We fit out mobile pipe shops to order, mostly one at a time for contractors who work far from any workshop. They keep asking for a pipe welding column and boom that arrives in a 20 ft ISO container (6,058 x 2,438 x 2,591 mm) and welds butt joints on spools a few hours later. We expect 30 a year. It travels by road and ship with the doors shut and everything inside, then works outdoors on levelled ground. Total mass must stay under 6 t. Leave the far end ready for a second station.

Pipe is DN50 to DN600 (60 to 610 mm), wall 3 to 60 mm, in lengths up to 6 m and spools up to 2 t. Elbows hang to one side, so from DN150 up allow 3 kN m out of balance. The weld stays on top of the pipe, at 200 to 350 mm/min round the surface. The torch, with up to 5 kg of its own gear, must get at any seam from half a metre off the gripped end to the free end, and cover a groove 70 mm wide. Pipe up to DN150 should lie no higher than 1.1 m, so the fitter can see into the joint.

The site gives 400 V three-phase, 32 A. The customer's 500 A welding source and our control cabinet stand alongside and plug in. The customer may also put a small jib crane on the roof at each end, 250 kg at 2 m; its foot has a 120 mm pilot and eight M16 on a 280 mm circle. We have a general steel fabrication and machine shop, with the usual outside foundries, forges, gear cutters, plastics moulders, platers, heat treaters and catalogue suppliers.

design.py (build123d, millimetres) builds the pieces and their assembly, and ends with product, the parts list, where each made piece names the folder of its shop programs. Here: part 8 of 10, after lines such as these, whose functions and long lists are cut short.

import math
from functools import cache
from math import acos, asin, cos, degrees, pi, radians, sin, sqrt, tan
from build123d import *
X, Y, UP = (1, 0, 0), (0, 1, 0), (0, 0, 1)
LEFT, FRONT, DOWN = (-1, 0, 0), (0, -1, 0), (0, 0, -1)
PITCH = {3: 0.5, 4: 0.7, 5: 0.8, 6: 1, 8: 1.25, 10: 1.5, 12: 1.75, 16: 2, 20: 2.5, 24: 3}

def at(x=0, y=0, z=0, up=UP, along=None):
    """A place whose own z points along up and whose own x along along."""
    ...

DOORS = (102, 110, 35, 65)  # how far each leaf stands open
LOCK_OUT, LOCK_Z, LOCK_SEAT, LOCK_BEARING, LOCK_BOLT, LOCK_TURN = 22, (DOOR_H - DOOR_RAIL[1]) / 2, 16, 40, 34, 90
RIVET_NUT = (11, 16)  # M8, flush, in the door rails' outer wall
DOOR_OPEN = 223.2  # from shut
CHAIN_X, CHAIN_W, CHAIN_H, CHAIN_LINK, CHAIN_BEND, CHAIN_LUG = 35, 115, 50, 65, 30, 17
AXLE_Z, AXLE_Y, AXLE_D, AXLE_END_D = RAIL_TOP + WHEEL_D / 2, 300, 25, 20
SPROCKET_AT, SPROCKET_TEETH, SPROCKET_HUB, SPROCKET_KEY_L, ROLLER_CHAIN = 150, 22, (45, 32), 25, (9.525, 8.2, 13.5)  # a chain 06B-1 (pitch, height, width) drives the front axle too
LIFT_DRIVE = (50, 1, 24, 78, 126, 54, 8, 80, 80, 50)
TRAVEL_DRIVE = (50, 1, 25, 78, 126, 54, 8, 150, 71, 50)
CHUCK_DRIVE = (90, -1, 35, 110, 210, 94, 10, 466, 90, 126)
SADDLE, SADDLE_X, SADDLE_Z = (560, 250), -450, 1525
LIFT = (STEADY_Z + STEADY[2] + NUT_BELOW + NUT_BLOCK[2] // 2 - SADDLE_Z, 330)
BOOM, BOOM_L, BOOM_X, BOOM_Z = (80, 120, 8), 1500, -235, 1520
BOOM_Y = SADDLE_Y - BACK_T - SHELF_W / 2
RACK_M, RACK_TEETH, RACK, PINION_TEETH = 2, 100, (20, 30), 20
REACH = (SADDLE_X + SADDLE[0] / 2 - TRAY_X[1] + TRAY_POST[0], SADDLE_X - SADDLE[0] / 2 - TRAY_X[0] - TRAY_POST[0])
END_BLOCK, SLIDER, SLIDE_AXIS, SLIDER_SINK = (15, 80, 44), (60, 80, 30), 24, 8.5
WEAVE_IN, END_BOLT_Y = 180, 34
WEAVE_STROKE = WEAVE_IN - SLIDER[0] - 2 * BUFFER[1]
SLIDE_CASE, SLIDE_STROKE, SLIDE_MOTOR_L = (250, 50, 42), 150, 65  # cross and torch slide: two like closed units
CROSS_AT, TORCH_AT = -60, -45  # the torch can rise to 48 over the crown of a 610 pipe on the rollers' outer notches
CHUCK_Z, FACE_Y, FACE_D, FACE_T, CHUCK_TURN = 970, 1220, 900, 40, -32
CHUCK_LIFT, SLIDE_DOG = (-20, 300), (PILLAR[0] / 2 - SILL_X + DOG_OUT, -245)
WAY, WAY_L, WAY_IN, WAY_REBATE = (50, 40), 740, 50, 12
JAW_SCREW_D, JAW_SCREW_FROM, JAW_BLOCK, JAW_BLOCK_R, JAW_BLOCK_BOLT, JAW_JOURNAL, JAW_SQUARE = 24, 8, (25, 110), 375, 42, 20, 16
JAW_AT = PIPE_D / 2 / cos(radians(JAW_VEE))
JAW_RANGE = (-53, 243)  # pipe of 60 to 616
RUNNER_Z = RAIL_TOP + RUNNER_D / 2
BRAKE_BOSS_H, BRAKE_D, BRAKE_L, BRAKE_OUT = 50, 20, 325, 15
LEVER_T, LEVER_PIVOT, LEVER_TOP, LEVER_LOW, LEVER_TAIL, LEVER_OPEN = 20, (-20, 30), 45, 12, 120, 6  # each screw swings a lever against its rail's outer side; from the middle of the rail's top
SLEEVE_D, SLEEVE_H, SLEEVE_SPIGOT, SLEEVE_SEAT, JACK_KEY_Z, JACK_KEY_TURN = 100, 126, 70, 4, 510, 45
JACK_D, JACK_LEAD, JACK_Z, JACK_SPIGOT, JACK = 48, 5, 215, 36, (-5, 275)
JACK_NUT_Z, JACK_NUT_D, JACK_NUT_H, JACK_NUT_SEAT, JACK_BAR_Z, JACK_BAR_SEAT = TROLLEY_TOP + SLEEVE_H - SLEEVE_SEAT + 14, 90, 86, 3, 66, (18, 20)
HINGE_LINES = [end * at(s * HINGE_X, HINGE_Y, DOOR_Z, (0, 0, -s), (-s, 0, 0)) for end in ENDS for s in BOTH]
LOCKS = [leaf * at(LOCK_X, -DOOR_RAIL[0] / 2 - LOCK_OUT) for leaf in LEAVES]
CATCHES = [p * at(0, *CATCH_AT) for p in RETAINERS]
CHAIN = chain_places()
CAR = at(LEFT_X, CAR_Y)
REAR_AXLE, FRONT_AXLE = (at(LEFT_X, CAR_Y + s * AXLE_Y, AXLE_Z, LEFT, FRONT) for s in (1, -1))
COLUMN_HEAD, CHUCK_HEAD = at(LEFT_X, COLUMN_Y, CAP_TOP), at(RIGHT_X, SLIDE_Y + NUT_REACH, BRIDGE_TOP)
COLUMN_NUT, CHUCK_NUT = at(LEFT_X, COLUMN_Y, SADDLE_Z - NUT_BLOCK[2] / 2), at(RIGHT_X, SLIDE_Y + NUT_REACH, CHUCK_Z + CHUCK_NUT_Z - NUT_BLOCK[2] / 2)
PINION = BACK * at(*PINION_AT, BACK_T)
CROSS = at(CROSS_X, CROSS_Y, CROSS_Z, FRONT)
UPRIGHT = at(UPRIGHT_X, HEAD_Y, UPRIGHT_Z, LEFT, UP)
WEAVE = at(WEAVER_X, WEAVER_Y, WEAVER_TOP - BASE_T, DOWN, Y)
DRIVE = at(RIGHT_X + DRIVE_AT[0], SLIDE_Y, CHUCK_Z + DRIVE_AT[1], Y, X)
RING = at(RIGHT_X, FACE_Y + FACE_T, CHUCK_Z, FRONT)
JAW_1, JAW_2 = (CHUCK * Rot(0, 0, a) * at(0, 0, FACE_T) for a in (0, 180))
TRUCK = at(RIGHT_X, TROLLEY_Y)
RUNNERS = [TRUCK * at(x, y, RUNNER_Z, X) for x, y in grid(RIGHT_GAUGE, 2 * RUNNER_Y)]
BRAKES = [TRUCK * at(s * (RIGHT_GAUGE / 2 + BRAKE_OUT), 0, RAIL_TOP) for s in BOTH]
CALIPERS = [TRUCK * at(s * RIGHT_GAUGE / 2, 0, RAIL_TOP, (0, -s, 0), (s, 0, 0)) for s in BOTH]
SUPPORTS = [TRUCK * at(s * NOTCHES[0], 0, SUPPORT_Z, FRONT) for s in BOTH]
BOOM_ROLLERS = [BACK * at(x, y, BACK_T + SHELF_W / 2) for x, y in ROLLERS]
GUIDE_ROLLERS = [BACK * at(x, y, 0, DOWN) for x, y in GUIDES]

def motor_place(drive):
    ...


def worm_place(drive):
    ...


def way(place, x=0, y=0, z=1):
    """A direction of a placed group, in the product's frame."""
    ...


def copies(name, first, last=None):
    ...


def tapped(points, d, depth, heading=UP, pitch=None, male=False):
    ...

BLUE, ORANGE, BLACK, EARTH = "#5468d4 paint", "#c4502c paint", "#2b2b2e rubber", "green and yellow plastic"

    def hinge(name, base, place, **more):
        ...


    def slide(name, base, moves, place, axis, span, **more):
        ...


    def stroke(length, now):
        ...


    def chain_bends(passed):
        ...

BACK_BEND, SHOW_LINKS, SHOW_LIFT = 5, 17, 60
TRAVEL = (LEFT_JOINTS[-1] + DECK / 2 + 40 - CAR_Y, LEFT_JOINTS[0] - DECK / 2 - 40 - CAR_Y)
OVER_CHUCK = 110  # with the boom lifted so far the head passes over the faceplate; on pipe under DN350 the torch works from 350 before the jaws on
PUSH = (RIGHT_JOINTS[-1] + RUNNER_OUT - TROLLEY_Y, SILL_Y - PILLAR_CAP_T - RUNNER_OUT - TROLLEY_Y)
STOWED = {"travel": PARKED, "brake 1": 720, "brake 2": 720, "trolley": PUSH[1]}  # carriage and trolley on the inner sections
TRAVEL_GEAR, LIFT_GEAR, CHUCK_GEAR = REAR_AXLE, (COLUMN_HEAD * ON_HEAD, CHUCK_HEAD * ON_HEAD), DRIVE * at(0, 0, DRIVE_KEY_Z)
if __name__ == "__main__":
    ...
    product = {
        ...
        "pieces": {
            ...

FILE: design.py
            "Long sill rail": {"folder": "long_sill_rail", "material": "structural steel S355", "finish": BLUE},
            "Glide shelf": {"folder": "glide_shelf", "material": "mild steel S235", "finish": BLUE},
            "Glide nose": {"folder": "glide_nose", "material": "mild steel S235", "finish": BLUE},
            "Glide leg": {"folder": "glide_leg", "material": "mild steel S235", "finish": BLUE},
            "Ring shroud": {"folder": "ring_shroud", "material": "steel DC01", "finish": BLUE},
            "Ring dowel": {"bought": "hardened dowel pin ISO 8734 12 m6 x 32", "material": "bearing steel", "finish": "ground steel"},
            "Diamond pin": {"bought": "hardened and ground dowel pin 12 m6 x 32, its g6 head relieved to a diamond with two lands", "material": "bearing steel", "finish": "ground steel"},
            "Block dowel": {"bought": "hardened dowel pin ISO 8734 12 m6 x 36", "material": "bearing steel", "finish": "ground steel"},
            "Head dowel": {"bought": "hardened dowel pin ISO 8734 6 m6 x 20", "material": "bearing steel", "finish": "ground steel"},
            "Steady shim": {"folder": "steady_shim", "material": "stainless steel 304", "finish": "stainless steel"},
            "Brake cheek": {"folder": "brake_cheek", "material": "mild steel S235", "finish": BLUE},
            "Brake lever": {"folder": "brake_lever", "material": "structural steel S355", "finish": "blackened steel"},
            "Brake pin": {"bought": "hardened dowel pin ISO 8734 12 m6 x 40", "material": "bearing steel", "finish": "ground steel"},
            "Sprocket set screw": {"bought": "ISO4026 M6x8"},
            "Key 8x25": {"bought": "parallel key DIN 6885 A 8 x 7 x 25", "material": "steel C45", "finish": "steel"},
            "Sprocket": {"bought": "sprocket 06B-1, 22 teeth, bore 25 with keyway", "material": "steel C45", "finish": "blackened steel", "grams": 420, "threads": tapped([(0, -AXLE_D / 2, SPROCKET_HUB[1] / 4)], 6, (SPROCKET_HUB[0] - AXLE_D) / 2, FRONT)},
            "Axle chain": {"bought": "roller chain 06B-1, 148 links", "material": "steel", "finish": "blackened steel", "grams": 580},
            "Clamp pad": {"folder": "clamp_pad", "material": "acetal (POM)", "finish": "white plastic"},
            "Reach flag": {"folder": "reach_flag", "material": "mild steel S235", "finish": BLUE},
            "Lid gasket": {"bought": "self-adhesive EPDM foam gasket 10 x 3.5, as a frame", "material": "foam", "finish": "black rubber", "grams": 8},
            "Luminaire strap": {"folder": "luminaire_strap", "material": "mild steel S235", "finish": "#6f807f paint"},
            "Window": {"bought": "weld-in container window 1140 x 1070 with two steel shutters", "material": "mild steel", "finish": "#b9c0bf paint", "grams": 30000},
            "Luminaire": {"bought": "louvre luminaire 780 x 260, 230 V 36 W", "material": "aluminium", "finish": "aluminium", "grams": 2600},
            "Luminaire screw": {"bought": "ISO4762 M5x8"},
            "Sill panel": {"folder": "sill_panel", "material": "mild steel S235", "finish": "#6f807f paint"},
            "Head panel": {"folder": "head_panel", "material": "mild steel S235", "finish": "#6f807f paint"},
            "Chain guard": {"folder": "chain_guard", "material": "mild steel S235", "finish": BLUE},
            "Guard end": {"folder": "guard_end", "material": "mild steel S235", "finish": BLUE},
            "Lock bolt": {"bought": "ISO4017 M8x20"},
            "Rivet nut": {"bought": "blind rivet nut M8, 11 x 16, flush head", "material": "steel", "finish": "zinc steel", "grams": 6, "threads": tapped([(0, 0, 0)], 8, RIVET_NUT[1])},
            "Handle retainer": {"bought": "weld-on container door handle retainer with swing catch", "material": "mild steel S235", "finish": "#8fa3a3 paint", "grams": 400},
            "Retainer catch": {"bought": "weld-on container door handle retainer with swing catch", "material": "mild steel S235", "finish": "zinc steel", "grams": 70},
            "Pipe spool": {"bought": "pipe spool DN150, 159 x 6, with a 45 degree elbow", "material": "mild steel", "finish": "#a27a50 paint", "grams": 113000, "prop": True},
        },
        "bodies": {
            "frame": ["Door sill-1"],  # and all else that stands still
            "chuck slide": [*copies("Rail block", 1, 4), "Chuck slide-1", "Drive boss-1", "Drive tube-1", "Drive flange-1", "Bearing 6207 outer ring-1", *copies("Drive tube screw", 1, 4), "Chuck gearbox-1", "Chuck motor-1", "Chuck motor cowl-1", *copies("Chuck drive screw", 1, 3), "Brush holder-1", "Brush holder-2", "Brush-1", "Brush-2", *copies("Brush screw", 1, 4), *copies("Block screw", 1, 16), "Dog arm-1", "Dog bolt-1", "Dog nut-1", "Dog arm screw-1", "Dog arm screw-2", "Nut block-1", "Chuck lift nut-1", "Nut set screw-1", *copies("Nut block screw", 1, 4), "Ring race-1", *copies("Ring race screw", 1, 10), "Pinion guard-1", "Guard front-1", "Guard screw-1", "Guard screw-2", "Ring shroud-1", "Ring shroud-2", *copies("Guard screw", 3, 8), "Ring dowel-1", "Diamond pin-1"],
            "pinion shaft": ["Bearing 6207 inner ring-1", "Pinion shaft-1", "Key 12x32-1", "Chuck pinion-1", "Key 10x100-1", "Chuck worm wheel-1", "Pinion shaft shim-1", "Pinion shaft circlip-1"],
            "chuck worm": ["Chuck worm-1"],
            "chuck rotor": ["Chuck rotor-1"],
            "chuck": ["Faceplate-1", "Return ring-1", *copies("Return ring screw", 1, 4), "Ring gear-1", *copies("Ring gear screw", 1, 8), "Jaw way-1", "Jaw way-2", *copies("Way screw", 1, 8), "Jaw block-1", "Jaw block-2", *copies("Jaw block screw", 1, 4), "Ring dowel-2", "Diamond pin-2", *copies("Block dowel", 1, 4)],
            "jaw 1": ["Jaw nut-1", "Jaw slider-1", *copies("Jaw slider bolt", 1, 2), *copies("Jaw bolt", 1, 2), "Jaw-1", "Jaw washer-1", "Jaw washer-2"],
            "jaw screw 1": ["Jaw screw-1", "Circlip-1"],
            "jaw 2": ["Jaw nut-2", "Jaw slider-2", *copies("Jaw slider bolt", 3, 4), *copies("Jaw bolt", 3, 4), "Jaw-2", "Jaw washer-3", "Jaw washer-4"],
            "jaw screw 2": ["Jaw screw-2", "Circlip-2"],
            "chuck lift screw": ["Chuck lift screw-1", "Bearing 6205 inner ring-1", "Lift thrust shaft washer-1", "Lock nut-1", "Key 8x63-1", "Lift worm wheel-1", "Stop collar-1"],
            "chuck lift rotor": ["Lift worm-1", "Lift rotor-1"],
            "trolley": ["Trolley deck-1", *copies("Wheel fork", 1, 4), "Trolley end-1", "Trolley end-2", "Trolley side-1", "Trolley side-2", "Jack sleeve-1", *copies("Sleeve gusset", 1, 4), "Brake boss-1", "Brake boss-2", *copies("Wheel pin", 1, 4), *copies("Bearing 6204 inner ring", 1, 8), *copies("Wheel nut", 1, 8), "Jack thrust housing washer-1", "Jack thrust balls-1", "Jack key-1", "Jack key nut-1", *copies("Brake cheek", 1, 4), *copies("Brake pin", 1, 4)],
            "trolley wheel 1": ["Trolley wheel-1", "Bearing 6204 outer ring-1", "Bearing 6204 outer ring-2"],
            "trolley wheel 2": ["Trolley wheel-2", "Bearing 6204 outer ring-3", "Bearing 6204 outer ring-4"],
            "trolley wheel 3": ["Trolley wheel-3", "Bearing 6204 outer ring-5", "Bearing 6204 outer ring-6"],
            "trolley wheel 4": ["Trolley wheel-4", "Bearing 6204 outer ring-7", "Bearing 6204 outer ring-8"],
            "brake 1": ["Brake screw-1", "Handwheel-1", "Handwheel set screw-1"],
            "brake 2": ["Brake screw-2", "Handwheel-2", "Handwheel set screw-2"],
            "brake lever 1": ["Brake lever-1"],
            "brake lever 2": ["Brake lever-2"],
            "jack nut": ["Jack thrust shaft washer-1", "Jack nut-1", "Jack bar-1", "Jack bar-2"],
            "cradle": [*copies("Bearing 6205 inner ring", 2, 5), "Jack screw-1", "Cradle floor-1", "Cradle boss-1", "Cradle side-1", "Cradle side-2", "Cradle end-1", "Cradle end-2", "Cradle screw-1", "Pipe roller pin-1", "Pipe roller pin-2", *copies("Pipe roller circlip", 1, 4)],
            "pipe roller 1": ["Bearing 6205 outer ring-2", "Bearing 6205 outer ring-3", "Pipe roller-1"],
            "pipe roller 2": ["Bearing 6205 outer ring-4", "Bearing 6205 outer ring-5", "Pipe roller-2"],
            "carriage": ["Lift stop-2", *copies("Limit switch", 3, 6), *copies("Switch screw", 5, 12), "Bearing head-2", "Bearing 6205 outer ring-6", "Lift thrust housing washer-2", "Lift thrust balls-2", "Lift gearbox-2", "Lift motor-2", "Lift motor cowl-2", *copies("Lift drive screw", 4, 6), "Terminal box-1", *copies("Box screw", 5, 8), "Earth terminal-4", "Earth lock washer-4", "Earth screw-2", "Deck-1", "Axle beam-1", "Axle beam-2", "End skirt-1", "End skirt-2", "Side skirt-1", "Side skirt-2", "Switch shelf-1", "Switch shelf-2", "Deck grommet-1", "Travel gearbox-1", "Travel motor-1", "Travel motor cowl-1", "Torque plate-1", *copies("Travel drive screw", 1, 3), *copies("Pillow block", 1, 4), *copies("Pillow bolt", 1, 8), "Torque plate screw-1", "Torque plate screw-2", "Column-1", "Column foot-1", "Column cap-1", *copies("Column bolt", 1, 8), "Guide strip-1", "Guide strip-2", *copies("Strip screw", 1, 26), "Screw steady-1", "Steady bush-1", "Steady screw-1", "Steady screw-2", "Cable gland-1", "Cable gland-2", "Cover screw-15", "Cover screw-16", "Feeder case-1", "Feeder skid-1", "Feeder drive-1", "Gas valve-1", *copies("Deck screw", 1, 7), "Chain bracket screw-3", "Chain bracket screw-4", "Chain head-1", "Tow plate-1", "Head dowel-3", "Head dowel-4", "Steady shim-1", "Axle chain-1", "Chain guard-1", "Guard end-1", "Guard end-2", "Guard screw-9", "Guard screw-10"],
            "rear axle": ["Circlip-3", "Circlip-4", "Key 8x63-2", "Axle-1", "Travel worm wheel-1", "Pillow insert-1", "Pillow insert-2", "Grub screw-1", "Grub screw-2", "Key 6x40-1", "Key 6x40-2", "Carriage wheel-1", "Carriage wheel-2", "Key 8x25-1", "Sprocket-1", "Sprocket set screw-1"],
            "travel worm": ["Travel worm-1"],
            "travel rotor": ["Travel rotor-1"],
            "front axle": ["Circlip-5", "Circlip-6", "Axle-2", "Pillow insert-3", "Pillow insert-4", "Grub screw-3", "Grub screw-4", "Key 6x40-3", "Key 6x40-4", "Carriage wheel-3", "Carriage wheel-4", "Key 8x25-2", "Sprocket-2", "Sprocket set screw-2"],
            "saddle": ["Dog arm-2", "Dog bolt-2", "Dog nut-4", "Dog arm screw-3", "Dog arm screw-4", "Nut block-2", "Nut set screw-2", "Boom lift nut-1", "Saddle back-1", *copies("Guide stud", 1, 4), "Saddle shelf-1", "Saddle shelf-2", *copies("Shelf screw", 1, 4), "Pinion bush-1", "Pinion bush-2", *copies("Saddle nut screw", 1, 4), *copies("Boom roller pin", 1, 4), *copies("Bearing 6002 inner ring", 1, 8), "Boom pad-1", "Boom pad-2", "Clamp pad-1", "Clamp pad-2", "Saddle front-1", "Knob boss-1", "Knob boss-2", *copies("Front screw", 1, 4), "Pin keeper-1", "Pin keeper-2", "Keeper screw-1", "Keeper screw-2", *copies("Roller set screw", 1, 4), *copies("Roller lock nut", 1, 4), "Clamp knob-1", "Clamp knob-2", "Reach flag-1"],
            "guide roller 1": ["Guide roller-1"],
            "guide roller 2": ["Guide roller-2"],
            "guide roller 3": ["Guide roller-3"],
            "guide roller 4": ["Guide roller-4"],
            "lift screw": ["Bearing 6205 inner ring-6", "Lift thrust shaft washer-2", "Lock nut-2", "Key 8x63-3", "Lift worm wheel-2", "Boom lift screw-1"],
            "lift rotor": ["Lift worm-2", "Lift rotor-2"],
            "boom roller 1": ["Boom roller-1", "Bearing 6002 outer ring-1", "Bearing 6002 outer ring-2"],
            "boom roller 2": ["Boom roller-2", "Bearing 6002 outer ring-3", "Bearing 6002 outer ring-4"],
            "boom roller 3": ["Boom roller-3", "Bearing 6002 outer ring-5", "Bearing 6002 outer ring-6"],
            "boom roller 4": ["Boom roller-4", "Bearing 6002 outer ring-7", "Bearing 6002 outer ring-8"],
            "handwheel": ["Handwheel-3", "Handwheel set screw-3", "Reach pinion-1"],
            "boom": ["Earth terminal-2", "Earth terminal-3", "Earth lock washer-2", "Earth lock washer-3", "Cable gland-3", "Cable gland-4", "Boom-1", "Boom cap-1", "Boom cap-2", "Tray post-1", "Tray post-2", "Cable tray-1", "Rack-1", *copies("Rack screw", 1, 4), "Slide hanger-1", "Slide case-1", "Slide motor-1", *copies("Slide foot screw", 1, 4), "Hanger screw-1", "Hanger screw-2", *copies("Cover screw", 5, 14), "Control box-1", *copies("Standoff", 1, 8), *copies("Clinch nut", 1, 8), "Earth stud-1", "Earth stud-2", "Earth nut-1", "Earth nut-2", "Bow handle-1", "Handle screw-1", "Handle screw-2", "Box foot-1", "Control box screw-1", "Control box screw-2", "Duct bushing-1", "Side bushing-1", "Head board-1", *copies("Board screw", 1, 8), "Terminal strip-1", "Control lid-1", "Pilot lamp-1", "Pilot lamp-2", "Speed knob-1", "Width knob-1", "Selector-1", "Selector-2", "Start button-1", "Stop button-1", "Emergency stop-1", "Lamp holder-1", "Lamp holder-2", "Potentiometer-1", "Potentiometer-2", *copies("Contact block", 1, 5), "Keypad-1", "Limit switch-8", "Switch screw-15", "Switch screw-16", "Lid gasket-1"],
            "cross slide": ["Slide table-1", "Head arm-1", *copies("Arm screw", 1, 8), "Slide case-2", "Slide motor-2"],
            "torch slide": ["Limit switch-7", "Switch screw-13", "Switch screw-14", *copies("Mini rail screw", 1, 10), "Slide end-1", "Slide end-2", "Buffer-1", "Buffer-2", *copies("Stepper screw", 1, 4), "Slide table-2", *copies("Slide end screw", 1, 4), *copies("Arm screw", 9, 12), "Weaver plate-1", "Drop plate-1", "Drop screw-1", "Drop screw-2", "Weaver grommet-1", "Weave rail-1", "Weave rail-2", "Weave stepper-1", "Weaver cover-1", *copies("Cover screw", 1, 4)],
            "weaver": ["Mini block-1", "Mini block-2", "Slider-1", "Nut screw-1", "Nut screw-2", *copies("Slider screw", 1, 8), "Weave nut-1", "Home flag-1", "Flag screw-1", "Flag screw-2", "Weaver shoe-1", "Torch rod-1", "Shoe set screw-1", "Torch clamp-1", "Clamp set screw-1", *copies("Shoe screw", 1, 4), "Torch neck-1", "Torch grip-1", "Clamp screw-1", "Torch nozzle-1"],
            "weave screw": ["Weave screw-1"],
            "door 1": ["Door panel-1", "Door rail-1", "Door rail-2", "Door stile-1", "Door stile-2", "Lock bracket-1", "Lock bracket-2", "Door seal-1", "Handle retainer-1", *copies("Hinge blade", 1, 4), *copies("Lock bolt", 1, 4), *copies("Rivet nut", 1, 4)],
            "door 2": ["Door panel-2", "Door rail-3", "Door rail-4", "Door stile-3", "Door stile-4", "Lock bracket-3", "Lock bracket-4", "Door seal-2", "Handle retainer-2", *copies("Hinge blade", 5, 8), *copies("Lock bolt", 5, 8), *copies("Rivet nut", 5, 8)],
            "door 3": ["Door panel-3", "Door rail-5", "Door rail-6", "Door stile-5", "Door stile-6", "Lock bracket-5", "Lock bracket-6", "Door seal-3", "Handle retainer-3", *copies("Hinge blade", 9, 12), *copies("Lock bolt", 9, 12), *copies("Rivet nut", 9, 12)],
            "door 4": ["Door panel-4", "Door rail-7", "Door rail-8", "Door stile-7", "Door stile-8", "Lock bracket-7", "Lock bracket-8", "Door seal-4", "Handle retainer-4", *copies("Hinge blade", 13, 16), *copies("Lock bolt", 13, 16), *copies("Rivet nut", 13, 16)],
            **{f"lock {k + 1}": [f"Lock bar-{k + 1}"] for k in range(len(LOCKS))},
            **{f"catch {k + 1}": [f"Retainer catch-{k + 1}"] for k in range(len(CATCHES))},
            "pipe": ["Pipe spool-1"],
            **{f"link {k + 1}": [f"Chain link-{k + 1}"] for k in range(len(CHAIN))},
        },
        "joins": [  # rubber grommets and buffers are pushed in by hand
            ["Corner casting-1", "Door sill-1", "weld"], ["Left corner casting-1", "Door sill-1", "weld"], ["Corner casting-2", "Door sill-2", "weld"],
            ["Left corner casting-2", "Door sill-2", "weld"], ["Corner casting-1", "Bottom side rail-1", "weld"], ["Left corner casting-1", "Bottom side rail-2", "weld"],
            ["Corner casting-2", "Bottom side rail-2", "weld"], ["Left corner casting-2", "Bottom side rail-1", "weld"], ["Corner post-1", "Corner casting-1", "weld"],
            ["Corner post-2", "Left corner casting-1", "weld"], ["Corner post-3", "Corner casting-2", "weld"], ["Corner post-4", "Left corner casting-2", "weld"],
            ["Left floor plate-1", "Bottom side rail-1", "weld"], ["Left floor plate-1", "Door sill-1", "weld"], ["Post pad-1", "Right floor plate-1", "weld"],
            ["Right floor plate-1", "Bottom side rail-2", "weld"], ["Right floor plate-1", "Door sill-1", "weld"], ["Right floor plate-1", "Left floor plate-1", "weld"],

            ["Left floor plate-2", "Bottom side rail-2", "weld"], ["Left floor plate-2", "Door sill-2", "weld"], ["Post pad-2", "Right floor plate-2", "weld"],
            ["Right floor plate-2", "Bottom side rail-1", "weld"], ["Right floor plate-2", "Door sill-2", "weld"], ["Right floor plate-2", "Left floor plate-2", "weld"],
            ["Middle floor plate-1", "Bottom side rail-2", "weld"], ["Middle floor plate-2", "Bottom side rail-1", "weld"], ["Wall panel-1", "Bottom side rail-2", "weld"],
            ["Wall panel-2", "Bottom side rail-2", "weld"], ["Wall panel-3", "Bottom side rail-2", "weld"], ["Wall panel-4", "Bottom side rail-2", "weld"],
            ["Wall panel-5", "Bottom side rail-2", "weld"], ["Wall panel-1", "Wall panel-2", "weld"], ["Wall panel-2", "Wall panel-3", "weld"],
            ["Wall panel-3", "Wall panel-4", "weld"], ["Wall panel-4", "Wall panel-5", "weld"], ["Wall panel-1", "Corner post-2", "weld"],
            ["Wall panel-5", "Corner post-3", "weld"], ["Wall panel-6", "Bottom side rail-1", "weld"], ["Wall panel-7", "Bottom side rail-1", "weld"],
            ["Wall panel-8", "Bottom side rail-1", "weld"], ["Wall panel-9", "Bottom side rail-1", "weld"], ["Wall panel-6", "Wall panel-7", "weld"],
            ["Wall panel-8", "Wall panel-9", "weld"], ["Wall panel-6", "Corner post-4", "weld"], ["Wall panel-9", "Corner post-1", "weld"],
            ["Left corner casting-3", "Corner post-1", "weld"], ["Corner casting-3", "Corner post-2", "weld"], ["Left corner casting-4", "Corner post-3", "weld"],
            ["Corner casting-4", "Corner post-4", "weld"], ["Left corner casting-3", "Top side rail-1", "weld"], ["Corner casting-3", "Top side rail-2", "weld"],
            ["Left corner casting-4", "Top side rail-2", "weld"], ["Corner casting-4", "Top side rail-1", "weld"], ["Wall panel-1", "Top side rail-2", "weld"],
            ["Wall panel-2", "Top side rail-2", "weld"], ["Wall panel-3", "Top side rail-2", "weld"], ["Wall panel-4", "Top side rail-2", "weld"],
            ["Wall panel-5", "Top side rail-2", "weld"], ["Wall panel-6", "Top side rail-1", "weld"], ["Wall panel-7", "Top side rail-1", "weld"],
            ["Wall panel-8", "Top side rail-1", "weld"], ["Wall panel-9", "Top side rail-1", "weld"], ["Left corner casting-3", "Door header-1", "weld"],
            ["Corner casting-3", "Door header-1", "weld"], ["Left corner casting-4", "Door header-2", "weld"], ["Corner casting-4", "Door header-2", "weld"],
            ["Door lintel-1", "Door header-1", "weld"], ["Door lintel-2", "Door header-2", "weld"], ["Corner post-1", "Door lintel-1", "weld"],
            ["Corner post-2", "Door lintel-1", "weld"], ["Corner post-3", "Door lintel-2", "weld"], ["Corner post-4", "Door lintel-2", "weld"],
            ["Post plate-1", "Crane post-1", "weld"], ["Post plate-2", "Crane post-1", "weld"], ["Post plate-3", "Crane post-2", "weld"],
            ["Post plate-4", "Crane post-2", "weld"], ["Roof beam-1", "Top side rail-1", "weld"], ["Roof beam-1", "Top side rail-2", "weld"],
            ["Roof beam-2", "Top side rail-1", "weld"], ["Roof beam-2", "Top side rail-2", "weld"], ["Crane roof panel-1", "Roof panel-1", "weld"],
            ["Roof panel-1", "Roof panel-2", "weld"], ["Roof panel-2", "Roof panel-3", "weld"], ["Roof panel-3", "Crane roof panel-2", "weld"],
            ["Crane roof panel-1", "Door header-1", "weld"], ["Crane roof panel-2", "Door header-2", "weld"], ["Cross beam-1", "Base beam-1", "weld"],
            ["Cross beam-1", "Base beam-2", "weld"], ["Cross beam-2", "Base beam-1", "weld"], ["Cross beam-2", "Base beam-2", "weld"],
            ["Tube cap-1", "Base beam-1", "weld"], ["Tube cap-2", "Base beam-2", "weld"], ["Foot lug-1", "Base beam-1", "weld"],
            ["Foot lug-2", "Base beam-1", "weld"], ["Foot lug-3", "Base beam-2", "weld"], ["Foot lug-4", "Base beam-2", "weld"],
            ["Pillar-1", "Base beam-1", "weld"], ["Pillar-2", "Base beam-2", "weld"], ["Tube cap-3", "Pillar-1", "weld"],
            ["Tube cap-4", "Pillar-2", "weld"], ["Pillar gusset-1", "Pillar-1", "weld"], ["Pillar gusset-2", "Pillar-1", "weld"],
            ["Pillar gusset-1", "Base beam-1", "weld"], ["Pillar gusset-2", "Base beam-1", "weld"], ["Pillar gusset-3", "Pillar-2", "weld"],
            ["Pillar gusset-4", "Pillar-2", "weld"], ["Pillar gusset-3", "Base beam-2", "weld"], ["Pillar gusset-4", "Base beam-2", "weld"],
            ["Scooped plate-1", "Pillar-1", "weld"], ["Scooped plate-1", "Pillar-2", "weld"], ["Lift bridge-1", "Pillar-1", "weld"],
            ["Lift bridge-1", "Pillar-2", "weld"], ["Lift stop-1", "Lift bridge-1", "weld"], ["Drive tube-1", "Drive boss-1", "weld"],
            ["Drive flange-1", "Drive tube-1", "weld"], ["Bearing 6207 outer ring-1", "Drive boss-1", "press"], ["Bearing 6207 inner ring-1", "Pinion shaft-1", "press"],
            ["Chuck pinion-1", "Pinion shaft-1", "press"], ["Pinion shaft circlip-1", "Pinion shaft-1", "snap"], ["Circlip-1", "Jaw screw-1", "snap"],
            ["Circlip-2", "Jaw screw-2", "snap"], ["Guard front-1", "Pinion guard-1", "weld"], ["Bearing 6205 outer ring-1", "Bearing head-1", "press"],
            ["Bearing 6205 inner ring-1", "Chuck lift screw-1", "press"], ["Lift thrust housing washer-1", "Bearing head-1", "rests"], ["Stand leg-1", "Wide stand bar-1", "weld"],
            ["Stand leg-2", "Wide stand bar-1", "weld"], ["Stand pad-1", "Wide stand bar-1", "weld"], ["Stand pad-2", "Wide stand bar-1", "weld"],
            ["Trough strap-1", "Stand leg-2", "weld"], ["Stand leg-3", "Wide stand bar-2", "weld"], ["Stand leg-4", "Wide stand bar-2", "weld"],
            ["Stand pad-3", "Wide stand bar-2", "weld"], ["Stand pad-4", "Wide stand bar-2", "weld"], ["Trough strap-2", "Stand leg-4", "weld"],
            ["Stand leg-5", "Wide stand bar-3", "weld"], ["Stand leg-6", "Wide stand bar-3", "weld"], ["Stand pad-5", "Wide stand bar-3", "weld"],
            ["Stand pad-6", "Wide stand bar-3", "weld"], ["Trough strap-3", "Stand leg-6", "weld"], ["Wide tie-3", "Long rail-1", "weld"],
            ["Wide tie-3", "Long rail-2", "weld"], ["Wide tie-4", "Long rail-1", "weld"], ["Wide tie-4", "Long rail-2", "weld"],
            ["Wide tie-5", "Long rail-1", "weld"], ["Wide tie-5", "Long rail-2", "weld"], ["Long rail web-1", "Long rail-1", "weld"],
            ["Long rail web-2", "Long rail-2", "weld"], ["End tie-2", "Rail-1", "weld"], ["End tie-2", "Rail-2", "weld"],
            ["Wide tie-6", "Rail-1", "weld"], ["Wide tie-6", "Rail-2", "weld"], ["Wide tie-7", "Rail-1", "weld"],
            ["Wide tie-7", "Rail-2", "weld"], ["Rail web-1", "Rail-1", "weld"], ["Rail web-2", "Rail-2", "weld"],
            ["Stand leg-7", "Narrow stand bar-1", "weld"], ["Stand leg-8", "Narrow stand bar-1", "weld"], ["Stand pad-7", "Narrow stand bar-1", "weld"],
            ["Stand pad-8", "Narrow stand bar-1", "weld"], ["Stand leg-9", "Narrow stand bar-2", "weld"], ["Stand leg-10", "Narrow stand bar-2", "weld"],
            ["Stand pad-9", "Narrow stand bar-2", "weld"], ["Stand pad-10", "Narrow stand bar-2", "weld"], ["Stand leg-11", "Narrow stand bar-3", "weld"],
            ["Stand leg-12", "Narrow stand bar-3", "weld"], ["Stand pad-11", "Narrow stand bar-3", "weld"], ["Stand pad-12", "Narrow stand bar-3", "weld"],
            ["Narrow tie-4", "Rail-3", "weld"], ["Narrow tie-4", "Rail-4", "weld"], ["Narrow tie-5", "Rail-3", "weld"],
            ["Narrow tie-5", "Rail-4", "weld"], ["Narrow tie-6", "Rail-3", "weld"], ["Narrow tie-6", "Rail-4", "weld"],
            ["Rail web-3", "Rail-3", "weld"], ["Rail web-4", "Rail-4", "weld"], ["Narrow tie-7", "Rail-5", "weld"],
            ["Narrow tie-7", "Rail-6", "weld"], ["Narrow tie-8", "Rail-5", "weld"], ["Narrow tie-8", "Rail-6", "weld"],
            ["Narrow tie-9", "Rail-5", "weld"], ["Narrow tie-9", "Rail-6", "weld"], ["Rail web-5", "Rail-5", "weld"],
            ["Rail web-6", "Rail-6", "weld"], ["Chain pad-1", "Trough-1", "weld"], ["Wheel fork-1", "Trolley deck-1", "weld"],
            ["Wheel fork-2", "Trolley deck-1", "weld"], ["Wheel fork-3", "Trolley deck-1", "weld"], ["Wheel fork-4", "Trolley deck-1", "weld"],
            ["Trolley end-1", "Trolley deck-1", "weld"], ["Trolley end-2", "Trolley deck-1", "weld"], ["Trolley side-1", "Trolley deck-1", "weld"],
            ["Trolley side-2", "Trolley deck-1", "weld"], ["Jack sleeve-1", "Trolley deck-1", "weld"], ["Sleeve gusset-1", "Trolley deck-1", "weld"],
            ["Sleeve gusset-2", "Trolley deck-1", "weld"], ["Sleeve gusset-3", "Trolley deck-1", "weld"], ["Sleeve gusset-4", "Trolley deck-1", "weld"],
            ["Sleeve gusset-1", "Jack sleeve-1", "weld"], ["Sleeve gusset-2", "Jack sleeve-1", "weld"], ["Sleeve gusset-3", "Jack sleeve-1", "weld"],
            ["Sleeve gusset-4", "Jack sleeve-1", "weld"], ["Brake boss-1", "Trolley deck-1", "weld"], ["Brake boss-2", "Trolley deck-1", "weld"],
            ["Bearing 6204 inner ring-1", "Wheel pin-1", "press"], ["Bearing 6204 inner ring-2", "Wheel pin-1", "press"], ["Bearing 6204 outer ring-1", "Trolley wheel-1", "press"],
            ["Bearing 6204 outer ring-2", "Trolley wheel-1", "press"], ["Bearing 6204 inner ring-3", "Wheel pin-2", "press"], ["Bearing 6204 inner ring-4", "Wheel pin-2", "press"],
            ["Bearing 6204 outer ring-3", "Trolley wheel-2", "press"], ["Bearing 6204 outer ring-4", "Trolley wheel-2", "press"], ["Bearing 6204 inner ring-5", "Wheel pin-3", "press"],
            ["Bearing 6204 inner ring-6", "Wheel pin-3", "press"], ["Bearing 6204 outer ring-5", "Trolley wheel-3", "press"], ["Bearing 6204 outer ring-6", "Trolley wheel-3", "press"],
            ["Bearing 6204 inner ring-7", "Wheel pin-4", "press"], ["Bearing 6204 inner ring-8", "Wheel pin-4", "press"], ["Bearing 6204 outer ring-7", "Trolley wheel-4", "press"],
            ["Bearing 6204 outer ring-8", "Trolley wheel-4", "press"], ["Jack thrust housing washer-1", "Jack sleeve-1", "rests"], ["Jack nut-1", "Jack thrust shaft washer-1", "rests"],
            ["Jack bar-1", "Jack nut-1", "press"], ["Jack bar-2", "Jack nut-1", "press"], ["Cradle boss-1", "Cradle floor-1", "weld"],
            ["Cradle side-1", "Cradle floor-1", "weld"], ["Cradle side-2", "Cradle floor-1", "weld"], ["Cradle end-1", "Cradle floor-1", "weld"],
            ["Cradle end-2", "Cradle floor-1", "weld"], ["Bearing 6205 inner ring-2", "Pipe roller pin-1", "press"], ["Bearing 6205 inner ring-3", "Pipe roller pin-1", "press"],
            ["Bearing 6205 outer ring-2", "Pipe roller-1", "press"], ["Bearing 6205 outer ring-3", "Pipe roller-1", "press"], ["Pipe roller pin-1", "Cradle side-1", "rests"],
            ["Pipe roller pin-1", "Cradle side-2", "rests"], ["Bearing 6205 inner ring-4", "Pipe roller pin-2", "press"], ["Bearing 6205 inner ring-5", "Pipe roller pin-2", "press"],
            ["Bearing 6205 outer ring-4", "Pipe roller-2", "press"], ["Bearing 6205 outer ring-5", "Pipe roller-2", "press"], ["Pipe roller pin-2", "Cradle side-1", "rests"],
            *[[f"Pipe roller circlip-{k + 1}", f"Pipe roller pin-{k // 2 + 1}", "snap"] for k in range(4)],
            ["Pipe roller pin-2", "Cradle side-2", "rests"], ["Axle beam-1", "Deck-1", "weld"], ["Axle beam-2", "Deck-1", "weld"],
            ["End skirt-1", "Deck-1", "weld"], ["End skirt-2", "Deck-1", "weld"], ["Side skirt-1", "Deck-1", "weld"],
            ["Side skirt-2", "Deck-1", "weld"], ["Switch shelf-1", "End skirt-1", "weld"], ["Switch shelf-2", "End skirt-2", "weld"],
            ["Deck grommet-1", "Deck-1", "press"], ["Circlip-3", "Axle-1", "snap"], ["Circlip-4", "Axle-1", "snap"],
            ["Circlip-5", "Axle-2", "snap"], ["Circlip-6", "Axle-2", "snap"], ["Column foot-1", "Column-1", "weld"],
            ["Lift stop-2", "Column-1", "weld"], ["Column cap-1", "Column-1", "weld"], ["Steady bush-1", "Screw steady-1", "press"],
            ["Pinion bush-1", "Saddle back-1", "press"], ["Bearing 6205 outer ring-6", "Bearing head-2", "press"], ["Bearing 6205 inner ring-6", "Boom lift screw-1", "press"],
            ["Lift thrust housing washer-2", "Bearing head-2", "rests"], ["Bearing 6002 inner ring-1", "Boom roller pin-1", "press"], ["Bearing 6002 inner ring-2", "Boom roller pin-1", "press"],
            ["Bearing 6002 outer ring-1", "Boom roller-1", "press"], ["Bearing 6002 outer ring-2", "Boom roller-1", "press"], ["Bearing 6002 inner ring-3", "Boom roller pin-2", "press"],
            ["Bearing 6002 inner ring-4", "Boom roller pin-2", "press"], ["Bearing 6002 outer ring-3", "Boom roller-2", "press"], ["Bearing 6002 outer ring-4", "Boom roller-2", "press"],
            ["Bearing 6002 inner ring-5", "Boom roller pin-3", "press"], ["Bearing 6002 inner ring-6", "Boom roller pin-3", "press"], ["Bearing 6002 outer ring-5", "Boom roller-3", "press"],
            ["Bearing 6002 outer ring-6", "Boom roller-3", "press"], ["Bearing 6002 inner ring-7", "Boom roller pin-4", "press"], ["Bearing 6002 inner ring-8", "Boom roller pin-4", "press"],
            ["Bearing 6002 outer ring-7", "Boom roller-4", "press"], ["Bearing 6002 outer ring-8", "Boom roller-4", "press"], ["Boom cap-1", "Boom-1", "weld"],
            ["Boom cap-2", "Boom-1", "weld"], ["Tray post-1", "Boom-1", "weld"], ["Tray post-2", "Boom-1", "weld"],
            ["Cable tray-1", "Tray post-1", "weld"], ["Cable tray-1", "Tray post-2", "weld"], ["Knob boss-1", "Saddle front-1", "weld"],
            ["Knob boss-2", "Saddle front-1", "weld"], ["Pinion bush-2", "Saddle front-1", "press"],
            ["Weaver grommet-1", "Weaver plate-1", "press"], ["Buffer-1", "Slide end-1", "press"], ["Buffer-2", "Slide end-2", "press"],
            ["Torch neck-1", "Torch clamp-1", "clamp"], ["Torch nozzle-1", "Torch neck-1", "press"], ["Standoff-1", "Control box-1", "press"],
            ["Standoff-2", "Control box-1", "press"], ["Standoff-3", "Control box-1", "press"], ["Standoff-4", "Control box-1", "press"],
            ["Standoff-5", "Control box-1", "press"], ["Standoff-6", "Control box-1", "press"], ["Standoff-7", "Control box-1", "press"],
            ["Standoff-8", "Control box-1", "press"], ["Clinch nut-1", "Control box-1", "press"], ["Clinch nut-2", "Control box-1", "press"],
            ["Clinch nut-3", "Control box-1", "press"], ["Clinch nut-4", "Control box-1", "press"], ["Clinch nut-5", "Control box-1", "press"],
            ["Clinch nut-6", "Control box-1", "press"], ["Clinch nut-7", "Control box-1", "press"], ["Clinch nut-8", "Control box-1", "press"],
            ["Earth stud-1", "Control box-1", "press"], ["Duct bushing-1", "Box foot-1", "press"], ["Side bushing-1", "Control box-1", "press"],
            ["Earth stud-2", "Control lid-1", "press"], ["Door rail-1", "Door panel-1", "weld"], ["Door rail-2", "Door panel-1", "weld"],
            ["Door stile-1", "Door panel-1", "weld"], ["Door stile-2", "Door panel-1", "weld"], ["Door stile-1", "Door rail-1", "weld"],
            ["Door stile-2", "Door rail-1", "weld"], ["Door stile-1", "Door rail-2", "weld"], ["Door stile-2", "Door rail-2", "weld"],
            ["Hinge blade-1", "Door stile-1", "weld"], ["Hinge blade-2", "Door stile-1", "weld"], ["Hinge blade-3", "Door stile-1", "weld"],
            ["Hinge blade-4", "Door stile-1", "weld"], ["Hinge lug-1", "Corner post-1", "weld"], ["Hinge lug-2", "Corner post-1", "weld"],
            ["Hinge lug-3", "Corner post-1", "weld"], ["Hinge lug-4", "Corner post-1", "weld"], ["Door rail-3", "Door panel-2", "weld"],
            ["Door rail-4", "Door panel-2", "weld"], ["Door stile-3", "Door panel-2", "weld"], ["Door stile-4", "Door panel-2", "weld"],
            ["Door stile-3", "Door rail-3", "weld"], ["Door stile-4", "Door rail-3", "weld"], ["Door stile-3", "Door rail-4", "weld"],
            ["Door stile-4", "Door rail-4", "weld"], ["Hinge blade-5", "Door stile-3", "weld"], ["Hinge blade-6", "Door stile-3", "weld"],
            ["Hinge blade-7", "Door stile-3", "weld"], ["Hinge blade-8", "Door stile-3", "weld"], ["Hinge lug-5", "Corner post-2", "weld"],
            ["Hinge lug-6", "Corner post-2", "weld"], ["Hinge lug-7", "Corner post-2", "weld"], ["Hinge lug-8", "Corner post-2", "weld"],
            ["Door rail-5", "Door panel-3", "weld"], ["Door rail-6", "Door panel-3", "weld"], ["Door stile-5", "Door panel-3", "weld"],
            ["Door stile-6", "Door panel-3", "weld"], ["Door stile-5", "Door rail-5", "weld"], ["Door stile-6", "Door rail-5", "weld"],
            ["Door stile-5", "Door rail-6", "weld"], ["Door stile-6", "Door rail-6", "weld"], ["Hinge blade-9", "Door stile-5", "weld"],
            ["Hinge blade-10", "Door stile-5", "weld"], ["Hinge blade-11", "Door stile-5", "weld"], ["Hinge blade-12", "Door stile-5", "weld"],
            ["Hinge lug-9", "Corner post-3", "weld"], ["Hinge lug-10", "Corner post-3", "weld"], ["Hinge lug-11", "Corner post-3", "weld"],
            ["Hinge lug-12", "Corner post-3", "weld"], ["Door rail-7", "Door panel-4", "weld"], ["Door rail-8", "Door panel-4", "weld"],
            ["Door stile-7", "Door panel-4", "weld"], ["Door stile-8", "Door panel-4", "weld"], ["Door stile-7", "Door rail-7", "weld"],
            ["Door stile-8", "Door rail-7", "weld"], ["Door stile-7", "Door rail-8", "weld"], ["Door stile-8", "Door rail-8", "weld"],
            ["Hinge blade-13", "Door stile-7", "weld"], ["Hinge blade-14", "Door stile-7", "weld"], ["Hinge blade-15", "Door stile-7", "weld"],
            ["Hinge blade-16", "Door stile-7", "weld"], ["Hinge lug-13", "Corner post-4", "weld"], ["Hinge lug-14", "Corner post-4", "weld"],
            ["Hinge lug-15", "Corner post-4", "weld"], ["Hinge lug-16", "Corner post-4", "weld"], ["Floor joist-1", "Bottom side rail-1", "weld"],
            ["Floor joist-1", "Bottom side rail-2", "weld"], ["Left floor plate-1", "Floor joist-1", "weld"], ["Right floor plate-1", "Floor joist-1", "weld"],
            ["Floor bearer-1", "Bottom side rail-1", "weld"], ["Floor bearer-1", "Bottom side rail-2", "weld"], ["Left floor plate-1", "Floor bearer-1", "weld"],
            ["Right floor plate-1", "Floor bearer-1", "weld"], ["Floor joist-2", "Bottom side rail-1", "weld"], ["Floor joist-2", "Bottom side rail-2", "weld"],
            ["Left floor plate-1", "Floor joist-2", "weld"], ["Right floor plate-1", "Floor joist-2", "weld"], ["Floor joist-3", "Bottom side rail-1", "weld"],
            ["Floor joist-3", "Bottom side rail-2", "weld"], ["Left floor plate-1", "Floor joist-3", "weld"], ["Right floor plate-1", "Floor joist-3", "weld"],
            ["Floor joist-4", "Bottom side rail-1", "weld"], ["Floor joist-4", "Bottom side rail-2", "weld"], ["Left floor plate-1", "Floor joist-4", "weld"],
            ["Right floor plate-1", "Floor joist-4", "weld"], ["Floor joist-5", "Bottom side rail-1", "weld"], ["Floor joist-5", "Bottom side rail-2", "weld"],
            ["Left floor plate-2", "Floor joist-5", "weld"], ["Right floor plate-2", "Floor joist-5", "weld"], ["Floor joist-6", "Bottom side rail-1", "weld"],
            ["Floor joist-6", "Bottom side rail-2", "weld"], ["Left floor plate-2", "Floor joist-6", "weld"], ["Right floor plate-2", "Floor joist-6", "weld"],
            ["Floor joist-7", "Bottom side rail-1", "weld"], ["Floor joist-7", "Bottom side rail-2", "weld"], ["Left floor plate-2", "Floor joist-7", "weld"],
            ["Right floor plate-2", "Floor joist-7", "weld"], ["Floor bearer-2", "Bottom side rail-1", "weld"], ["Floor bearer-2", "Bottom side rail-2", "weld"],
            ["Left floor plate-2", "Floor bearer-2", "weld"], ["Right floor plate-2", "Floor bearer-2", "weld"], ["Floor joist-8", "Bottom side rail-1", "weld"],
            ["Floor joist-8", "Bottom side rail-2", "weld"], ["Left floor plate-2", "Floor joist-8", "weld"], ["Right floor plate-2", "Floor joist-8", "weld"],
            ["Middle floor plate-1", "Floor joist-4", "weld"], ["Middle floor plate-1", "Floor joist-5", "weld"], ["Middle floor plate-2", "Floor joist-4", "weld"],
            ["Middle floor plate-2", "Floor joist-5", "weld"], ["Track pad-1", "Left floor plate-1", "weld"], ["Track pad-2", "Left floor plate-1", "weld"],
            ["Track pad-3", "Left floor plate-1", "weld"], ["Track pad-4", "Left floor plate-1", "weld"], ["Track pad-5", "Left floor plate-1", "weld"],
            ["Track pad-6", "Left floor plate-1", "weld"], ["Track pad-7", "Left floor plate-1", "weld"], ["Track pad-8", "Left floor plate-1", "weld"],
            ["Track pad-9", "Left floor plate-1", "weld"], ["Track pad-10", "Left floor plate-1", "weld"], ["Track pad-11", "Right floor plate-1", "weld"],
            ["Track pad-12", "Right floor plate-1", "weld"], ["Track pad-13", "Right floor plate-1", "weld"], ["Track pad-14", "Right floor plate-1", "weld"],
            ["Track pad-15", "Right floor plate-1", "weld"], ["Track pad-16", "Right floor plate-1", "weld"], ["Anchor pad-1", "Right floor plate-1", "weld"],
            ["Anchor pad-2", "Right floor plate-1", "weld"], ["Anchor pad-3", "Right floor plate-1", "weld"], ["Anchor pad-4", "Right floor plate-1", "weld"],
            ["Anchor pad-5", "Left floor plate-1", "weld"], ["Anchor pad-6", "Left floor plate-1", "weld"], ["Track pad-17", "Left floor plate-2", "weld"],
            ["Track pad-18", "Left floor plate-2", "weld"], ["Track pad-19", "Left floor plate-2", "weld"], ["Track pad-20", "Left floor plate-2", "weld"],
            ["Track pad-21", "Left floor plate-2", "weld"], ["Track pad-22", "Left floor plate-2", "weld"], ["Track pad-23", "Left floor plate-2", "weld"],
            ["Track pad-24", "Left floor plate-2", "weld"], ["Track pad-25", "Left floor plate-2", "weld"], ["Track pad-26", "Left floor plate-2", "weld"],
            ["Track pad-27", "Right floor plate-2", "weld"], ["Track pad-28", "Right floor plate-2", "weld"], ["Track pad-29", "Right floor plate-2", "weld"],
            ["Track pad-30", "Right floor plate-2", "weld"], ["Track pad-31", "Right floor plate-2", "weld"], ["Track pad-32", "Right floor plate-2", "weld"],
            ["Anchor pad-7", "Right floor plate-2", "weld"], ["Anchor pad-8", "Right floor plate-2", "weld"], ["Anchor pad-9", "Right floor plate-2", "weld"],
            ["Anchor pad-10", "Right floor plate-2", "weld"], ["Anchor pad-11", "Left floor plate-2", "weld"], ["Anchor pad-12", "Left floor plate-2", "weld"],
            ["Roof closure-1", "Top side rail-1", "weld"], ["Crane roof panel-1", "Roof closure-1", "weld"], ["Roof closure-2", "Top side rail-2", "weld"],
            ["Crane roof panel-1", "Roof closure-2", "weld"], ["Roof closure-3", "Top side rail-1", "weld"], ["Roof panel-1", "Roof closure-3", "weld"],
            ["Roof closure-4", "Top side rail-2", "weld"], ["Roof panel-1", "Roof closure-4", "weld"], ["Roof closure-5", "Top side rail-1", "weld"],
            ["Roof panel-2", "Roof closure-5", "weld"], ["Roof closure-6", "Top side rail-2", "weld"], ["Roof panel-2", "Roof closure-6", "weld"],
            ["Roof closure-7", "Top side rail-1", "weld"], ["Roof panel-3", "Roof closure-7", "weld"], ["Roof closure-8", "Top side rail-2", "weld"],
            ["Roof panel-3", "Roof closure-8", "weld"], ["Roof closure-9", "Top side rail-1", "weld"], ["Crane roof panel-2", "Roof closure-9", "weld"],
            ["Roof closure-10", "Top side rail-2", "weld"], ["Crane roof panel-2", "Roof closure-10", "weld"], ["Door seal-1", "Door rail-1", "glue"],
            ["Door seal-1", "Door rail-2", "glue"], ["Door seal-1", "Door stile-1", "glue"], ["Door seal-1", "Door stile-2", "glue"],
            ["Door seal-2", "Door rail-3", "glue"], ["Door seal-2", "Door rail-4", "glue"], ["Door seal-2", "Door stile-3", "glue"],
            ["Door seal-2", "Door stile-4", "glue"], ["Door seal-3", "Door rail-5", "glue"], ["Door seal-3", "Door rail-6", "glue"],
            ["Door seal-3", "Door stile-5", "glue"], ["Door seal-3", "Door stile-6", "glue"], ["Door seal-4", "Door rail-7", "glue"],
            ["Door seal-4", "Door rail-8", "glue"], ["Door seal-4", "Door stile-7", "glue"], ["Door seal-4", "Door stile-8", "glue"],
            ["End tie-1", "Inner rail-1", "weld"], ["Wide tie-1", "Inner rail-1", "weld"], ["Wide tie-9", "Inner rail-1", "weld"],
            ["Wide tie-2", "Sill rail-1", "weld"], ["Wide tie-8", "Sill rail-1", "weld"], ["Narrow tie-1", "Parking rail-1", "weld"],
            ["Narrow tie-11", "Parking rail-1", "weld"], ["Narrow tie-2", "Long sill rail-1", "weld"], ["Narrow tie-3", "Long sill rail-1", "weld"],
            ["Narrow tie-10", "Long sill rail-1", "weld"], ["Short rail web-1", "Long sill rail-1", "weld"], ["End tie-1", "Inner rail-2", "weld"],
            ["Wide tie-1", "Inner rail-2", "weld"], ["Wide tie-9", "Inner rail-2", "weld"], ["Wide tie-2", "Sill rail-2", "weld"],
            ["Wide tie-8", "Sill rail-2", "weld"], ["Narrow tie-1", "Parking rail-2", "weld"], ["Narrow tie-11", "Parking rail-2", "weld"],
            ["Narrow tie-2", "Long sill rail-2", "weld"], ["Narrow tie-3", "Long sill rail-2", "weld"], ["Narrow tie-10", "Long sill rail-2", "weld"],
            ["Short rail web-2", "Long sill rail-2", "weld"], ["Glide nose-1", "Glide shelf-1", "weld"], ["Glide leg-1", "Glide shelf-1", "weld"],
            ["Glide leg-2", "Glide shelf-1", "weld"], ["Glide leg-3", "Glide shelf-1", "weld"], ["Ring dowel-1", "Chuck slide-1", "press"],
            ["Diamond pin-1", "Chuck slide-1", "press"], ["Ring dowel-2", "Faceplate-1", "press"], ["Diamond pin-2", "Faceplate-1", "press"],
            ["Block dowel-1", "Jaw block-1", "press"], ["Block dowel-2", "Jaw block-1", "press"], ["Block dowel-3", "Jaw block-2", "press"],
            ["Block dowel-4", "Jaw block-2", "press"], ["Head dowel-1", "Lift bridge-1", "press"], ["Head dowel-2", "Lift bridge-1", "press"],
            ["Head dowel-3", "Column cap-1", "press"], ["Head dowel-4", "Column cap-1", "press"], ["Brake cheek-1", "Wheel fork-1", "weld"],
            ["Brake cheek-1", "Wheel fork-2", "weld"], ["Brake pin-1", "Brake cheek-1", "press"], ["Brake pin-1", "Brake cheek-2", "press"],
            ["Brake cheek-2", "Wheel fork-1", "weld"], ["Brake cheek-2", "Wheel fork-2", "weld"], ["Brake pin-2", "Brake cheek-1", "press"],
            ["Brake pin-2", "Brake cheek-2", "press"], ["Brake cheek-3", "Wheel fork-3", "weld"], ["Brake cheek-3", "Wheel fork-4", "weld"],
            ["Brake pin-3", "Brake cheek-3", "press"], ["Brake pin-3", "Brake cheek-4", "press"], ["Brake cheek-4", "Wheel fork-3", "weld"],
            ["Brake cheek-4", "Wheel fork-4", "weld"], ["Brake pin-4", "Brake cheek-3", "press"], ["Brake pin-4", "Brake cheek-4", "press"],
            ["Reach flag-1", "Saddle back-1", "weld"], ["Lid gasket-1", "Control lid-1", "glue"], ["Luminaire strap-1", "Crane roof panel-1", "weld"],
            ["Luminaire strap-2", "Crane roof panel-1", "weld"], ["Luminaire strap-2", "Roof panel-1", "weld"], ["Sill panel-1", "Bottom side rail-1", "weld"],
            ["Head panel-1", "Top side rail-1", "weld"], ["Sill panel-1", "Wall panel-7", "weld"], ["Sill panel-1", "Wall panel-8", "weld"],
            ["Window-1", "Wall panel-7", "weld"], ["Window-1", "Wall panel-8", "weld"], ["Head panel-1", "Wall panel-7", "weld"],
            ["Head panel-1", "Wall panel-8", "weld"], ["Window-1", "Sill panel-1", "weld"], ["Window-1", "Head panel-1", "weld"],
            ["Lock keeper-1", "Door sill-1", "weld"], ["Lock keeper-2", "Door sill-1", "weld"], ["Lock keeper-3", "Door header-1", "weld"],
            ["Lock keeper-4", "Door header-1", "weld"], ["Lock keeper-5", "Door sill-2", "weld"], ["Lock keeper-6", "Door sill-2", "weld"],
            ["Lock keeper-7", "Door header-2", "weld"], ["Lock keeper-8", "Door header-2", "weld"], ["Guard end-1", "Chain guard-1", "weld"],
            ["Guard end-2", "Chain guard-1", "weld"], ["Rivet nut-1", "Door rail-1", "crimp"], ["Rivet nut-2", "Door rail-1", "crimp"],
            ["Rivet nut-3", "Door rail-2", "crimp"], ["Rivet nut-4", "Door rail-2", "crimp"], ["Rivet nut-5", "Door rail-3", "crimp"],
            ["Rivet nut-6", "Door rail-3", "crimp"], ["Rivet nut-7", "Door rail-4", "crimp"], ["Rivet nut-8", "Door rail-4", "crimp"],
            ["Rivet nut-9", "Door rail-5", "crimp"], ["Rivet nut-10", "Door rail-5", "crimp"], ["Rivet nut-11", "Door rail-6", "crimp"],
            ["Rivet nut-12", "Door rail-6", "crimp"], ["Rivet nut-13", "Door rail-7", "crimp"], ["Rivet nut-14", "Door rail-7", "crimp"],
            ["Rivet nut-15", "Door rail-8", "crimp"], ["Rivet nut-16", "Door rail-8", "crimp"],
            *[[f"Handle retainer-{k}", f"Door panel-{k}", "weld"] for k in (1, 2, 3, 4)],
            *[[f"Lashing ring-{k}", f"{floor}", "weld"] for k, floor in enumerate(["Left floor plate-1"] * 2 + ["Right floor plate-2"] * 2 + ["Left floor plate-2"] * 2, 1)],
            *[[f"Crane seat pad-{k}", f"{other}-{k}", "weld"] for k in (1, 2) for other in ("Roof beam", "Crane roof panel")],
            *[[f"Crane seat flange-{k}", f"Crane seat base-{k}", "weld"] for k in (1, 2)],
            *[[f"Wall strap-{k}", f"Wall panel-{panel}", "weld"] for k, panel in enumerate((2, 2, 1, 1), 1)],
        ],
        "joints": [
            slide("travel", "frame", "carriage", CAR * at(0, 0, AXLE_Z), Y, TRAVEL, lifts_off=True, after={"lift": OVER_CHUCK}),
            hinge("rear axle", "carriage", REAR_AXLE),
            hinge("front axle", "carriage", FRONT_AXLE),
            hinge("travel worm", "carriage", TRAVEL_GEAR * worm_place(TRAVEL_DRIVE)),
            hinge("travel rotor", "carriage", TRAVEL_GEAR * motor_place(TRAVEL_DRIVE)),
            slide("lift", "carriage", "saddle", COLUMN_NUT, UP, LIFT),
            hinge("lift screw", "carriage", COLUMN_HEAD),
            hinge("lift rotor", "carriage", LIFT_GEAR[0] * motor_place(LIFT_DRIVE)),
            *[hinge(f"guide roller {k + 1}", "saddle", p) for k, p in enumerate(GUIDE_ROLLERS)],
            hinge("handwheel", "saddle", PINION, range=[-degrees(r / (RACK_M * PINION_TEETH / 2)) for r in REACH[::-1]]),
            slide("reach", "saddle", "boom", at(SADDLE_X, BOOM_Y, BOOM_Z), X, REACH, holds_by=["Clamp pad-1", "Boom-1"]),
            *[hinge(f"boom roller {k + 1}", "saddle", p) for k, p in enumerate(BOOM_ROLLERS)],
            slide("cross", "boom", "cross slide", CROSS * at(CROSS_AT, 0, SLIDE_AXIS), X, stroke(SLIDE_STROKE, CROSS_AT)),
            slide("torch", "cross slide", "torch slide", UPRIGHT * at(TORCH_AT, 0, SLIDE_AXIS), UP, stroke(SLIDE_STROKE, TORCH_AT)),
            slide("weave", "torch slide", "weaver", WEAVE * at(0, 0, SLIDE_AXIS), Y, stroke(WEAVE_STROKE, 0)),
            hinge("weave screw", "torch slide", WEAVE * at(WEAVE_IN / 2 + END_BLOCK[0], 0, SLIDE_AXIS, X)),
            slide("chuck lift", "frame", "chuck slide", CHUCK_NUT, UP, CHUCK_LIFT),
            hinge("chuck lift screw", "frame", CHUCK_HEAD),
            hinge("chuck lift rotor", "frame", LIFT_GEAR[1] * motor_place(LIFT_DRIVE)),
            hinge("chuck", "chuck slide", RING),
            hinge("pinion shaft", "chuck slide", DRIVE),
            hinge("chuck worm", "chuck slide", CHUCK_GEAR * worm_place(CHUCK_DRIVE)),
            hinge("chuck rotor", "chuck slide", CHUCK_GEAR * motor_place(CHUCK_DRIVE)),
            *[hinge(f"jaw screw {k + 1}", "chuck", p * at(JAW_BLOCK_R, 0, WAY[1] / 2, X), range=[-360 * r / PITCH[JAW_SCREW_D] for r in JAW_RANGE[::-1]]) for k, p in enumerate((JAW_1, JAW_2))],
            *[slide(f"jaw {k + 1}", "chuck", f"jaw {k + 1}", p * at(JAW_AT, 0, WAY[1] / 2), way(p, 1, 0, 0), JAW_RANGE) for k, p in enumerate((JAW_1, JAW_2))],
            slide("trolley", "frame", "trolley", TRUCK * at(0, 0, RUNNER_Z), Y, PUSH, lifts_off=True, holds_by=["Brake lever-1", "Rail-3"], after={"brake 1": 720, "brake 2": 720}),
            *[hinge(f"trolley wheel {k + 1}", "trolley", p) for k, p in enumerate(RUNNERS)],
            *[{**hinge(f"brake {k + 1}", "trolley", p, range=[0, 12000]), "type": "screw", "pitch": PITCH[BRAKE_D], "comes_out": True} for k, p in enumerate(BRAKES)],
            *[hinge(f"brake lever {k + 1}", "trolley", p * at(*LEVER_PIVOT), range=[0, LEVER_OPEN]) for k, p in enumerate(CALIPERS)],
            hinge("jack nut", "trolley", TRUCK * at(0, 0, JACK_NUT_Z), range=[-360 * r / JACK_LEAD for r in JACK[::-1]], after={"chuck lift": CHUCK_LIFT[1]}),
            slide("roller height", "trolley", "cradle", TRUCK * at(0, 0, JACK_KEY_Z), UP, JACK),
            *[hinge(f"pipe roller {k + 1}", "cradle", p) for k, p in enumerate(SUPPORTS)],
            slide("pipe", "chuck", "pipe", RING * at(0, 0, FACE_T + WAY[1]), FRONT, (0, 7000), loose=True),  # the jaws clamp it, and a crane lifts it out once they are open
            *[hinge(f"link {k + 1}", f"link {k}" if k else "frame", p, range=[-CHAIN_BEND - BACK_BEND - bend, (BACK_BEND if k else 0) - bend], limp=True) for k, (p, bend) in enumerate(zip(CHAIN, chain_bends(0)))],
            *[hinge(f"door {k + 1}", "frame", p, range=[DOORS[k] - DOOR_OPEN, DOORS[k]], holds_by="hand", after={f"catch {k + 1}": LOCK_TURN, f"lock {k + 1}": LOCK_TURN, **(STOWED if k < 2 else {})}) for k, p in enumerate(HINGE_LINES)],  # before the front leaves shut, the outer tracks are unbolted and the chain is drawn in from its trough
            *[hinge(f"lock {k + 1}", f"door {k + 1}", p, range=[0, LOCK_TURN], holds_by=[f"Retainer catch-{k + 1}", f"Lock bar-{k + 1}"], after={f"catch {k + 1}": LOCK_TURN}) for k, p in enumerate(LOCKS)],
            *[hinge(f"catch {k + 1}", f"door {k + 1}", p, holds_by="hand") for k, p in enumerate(CATCHES)],
        ],
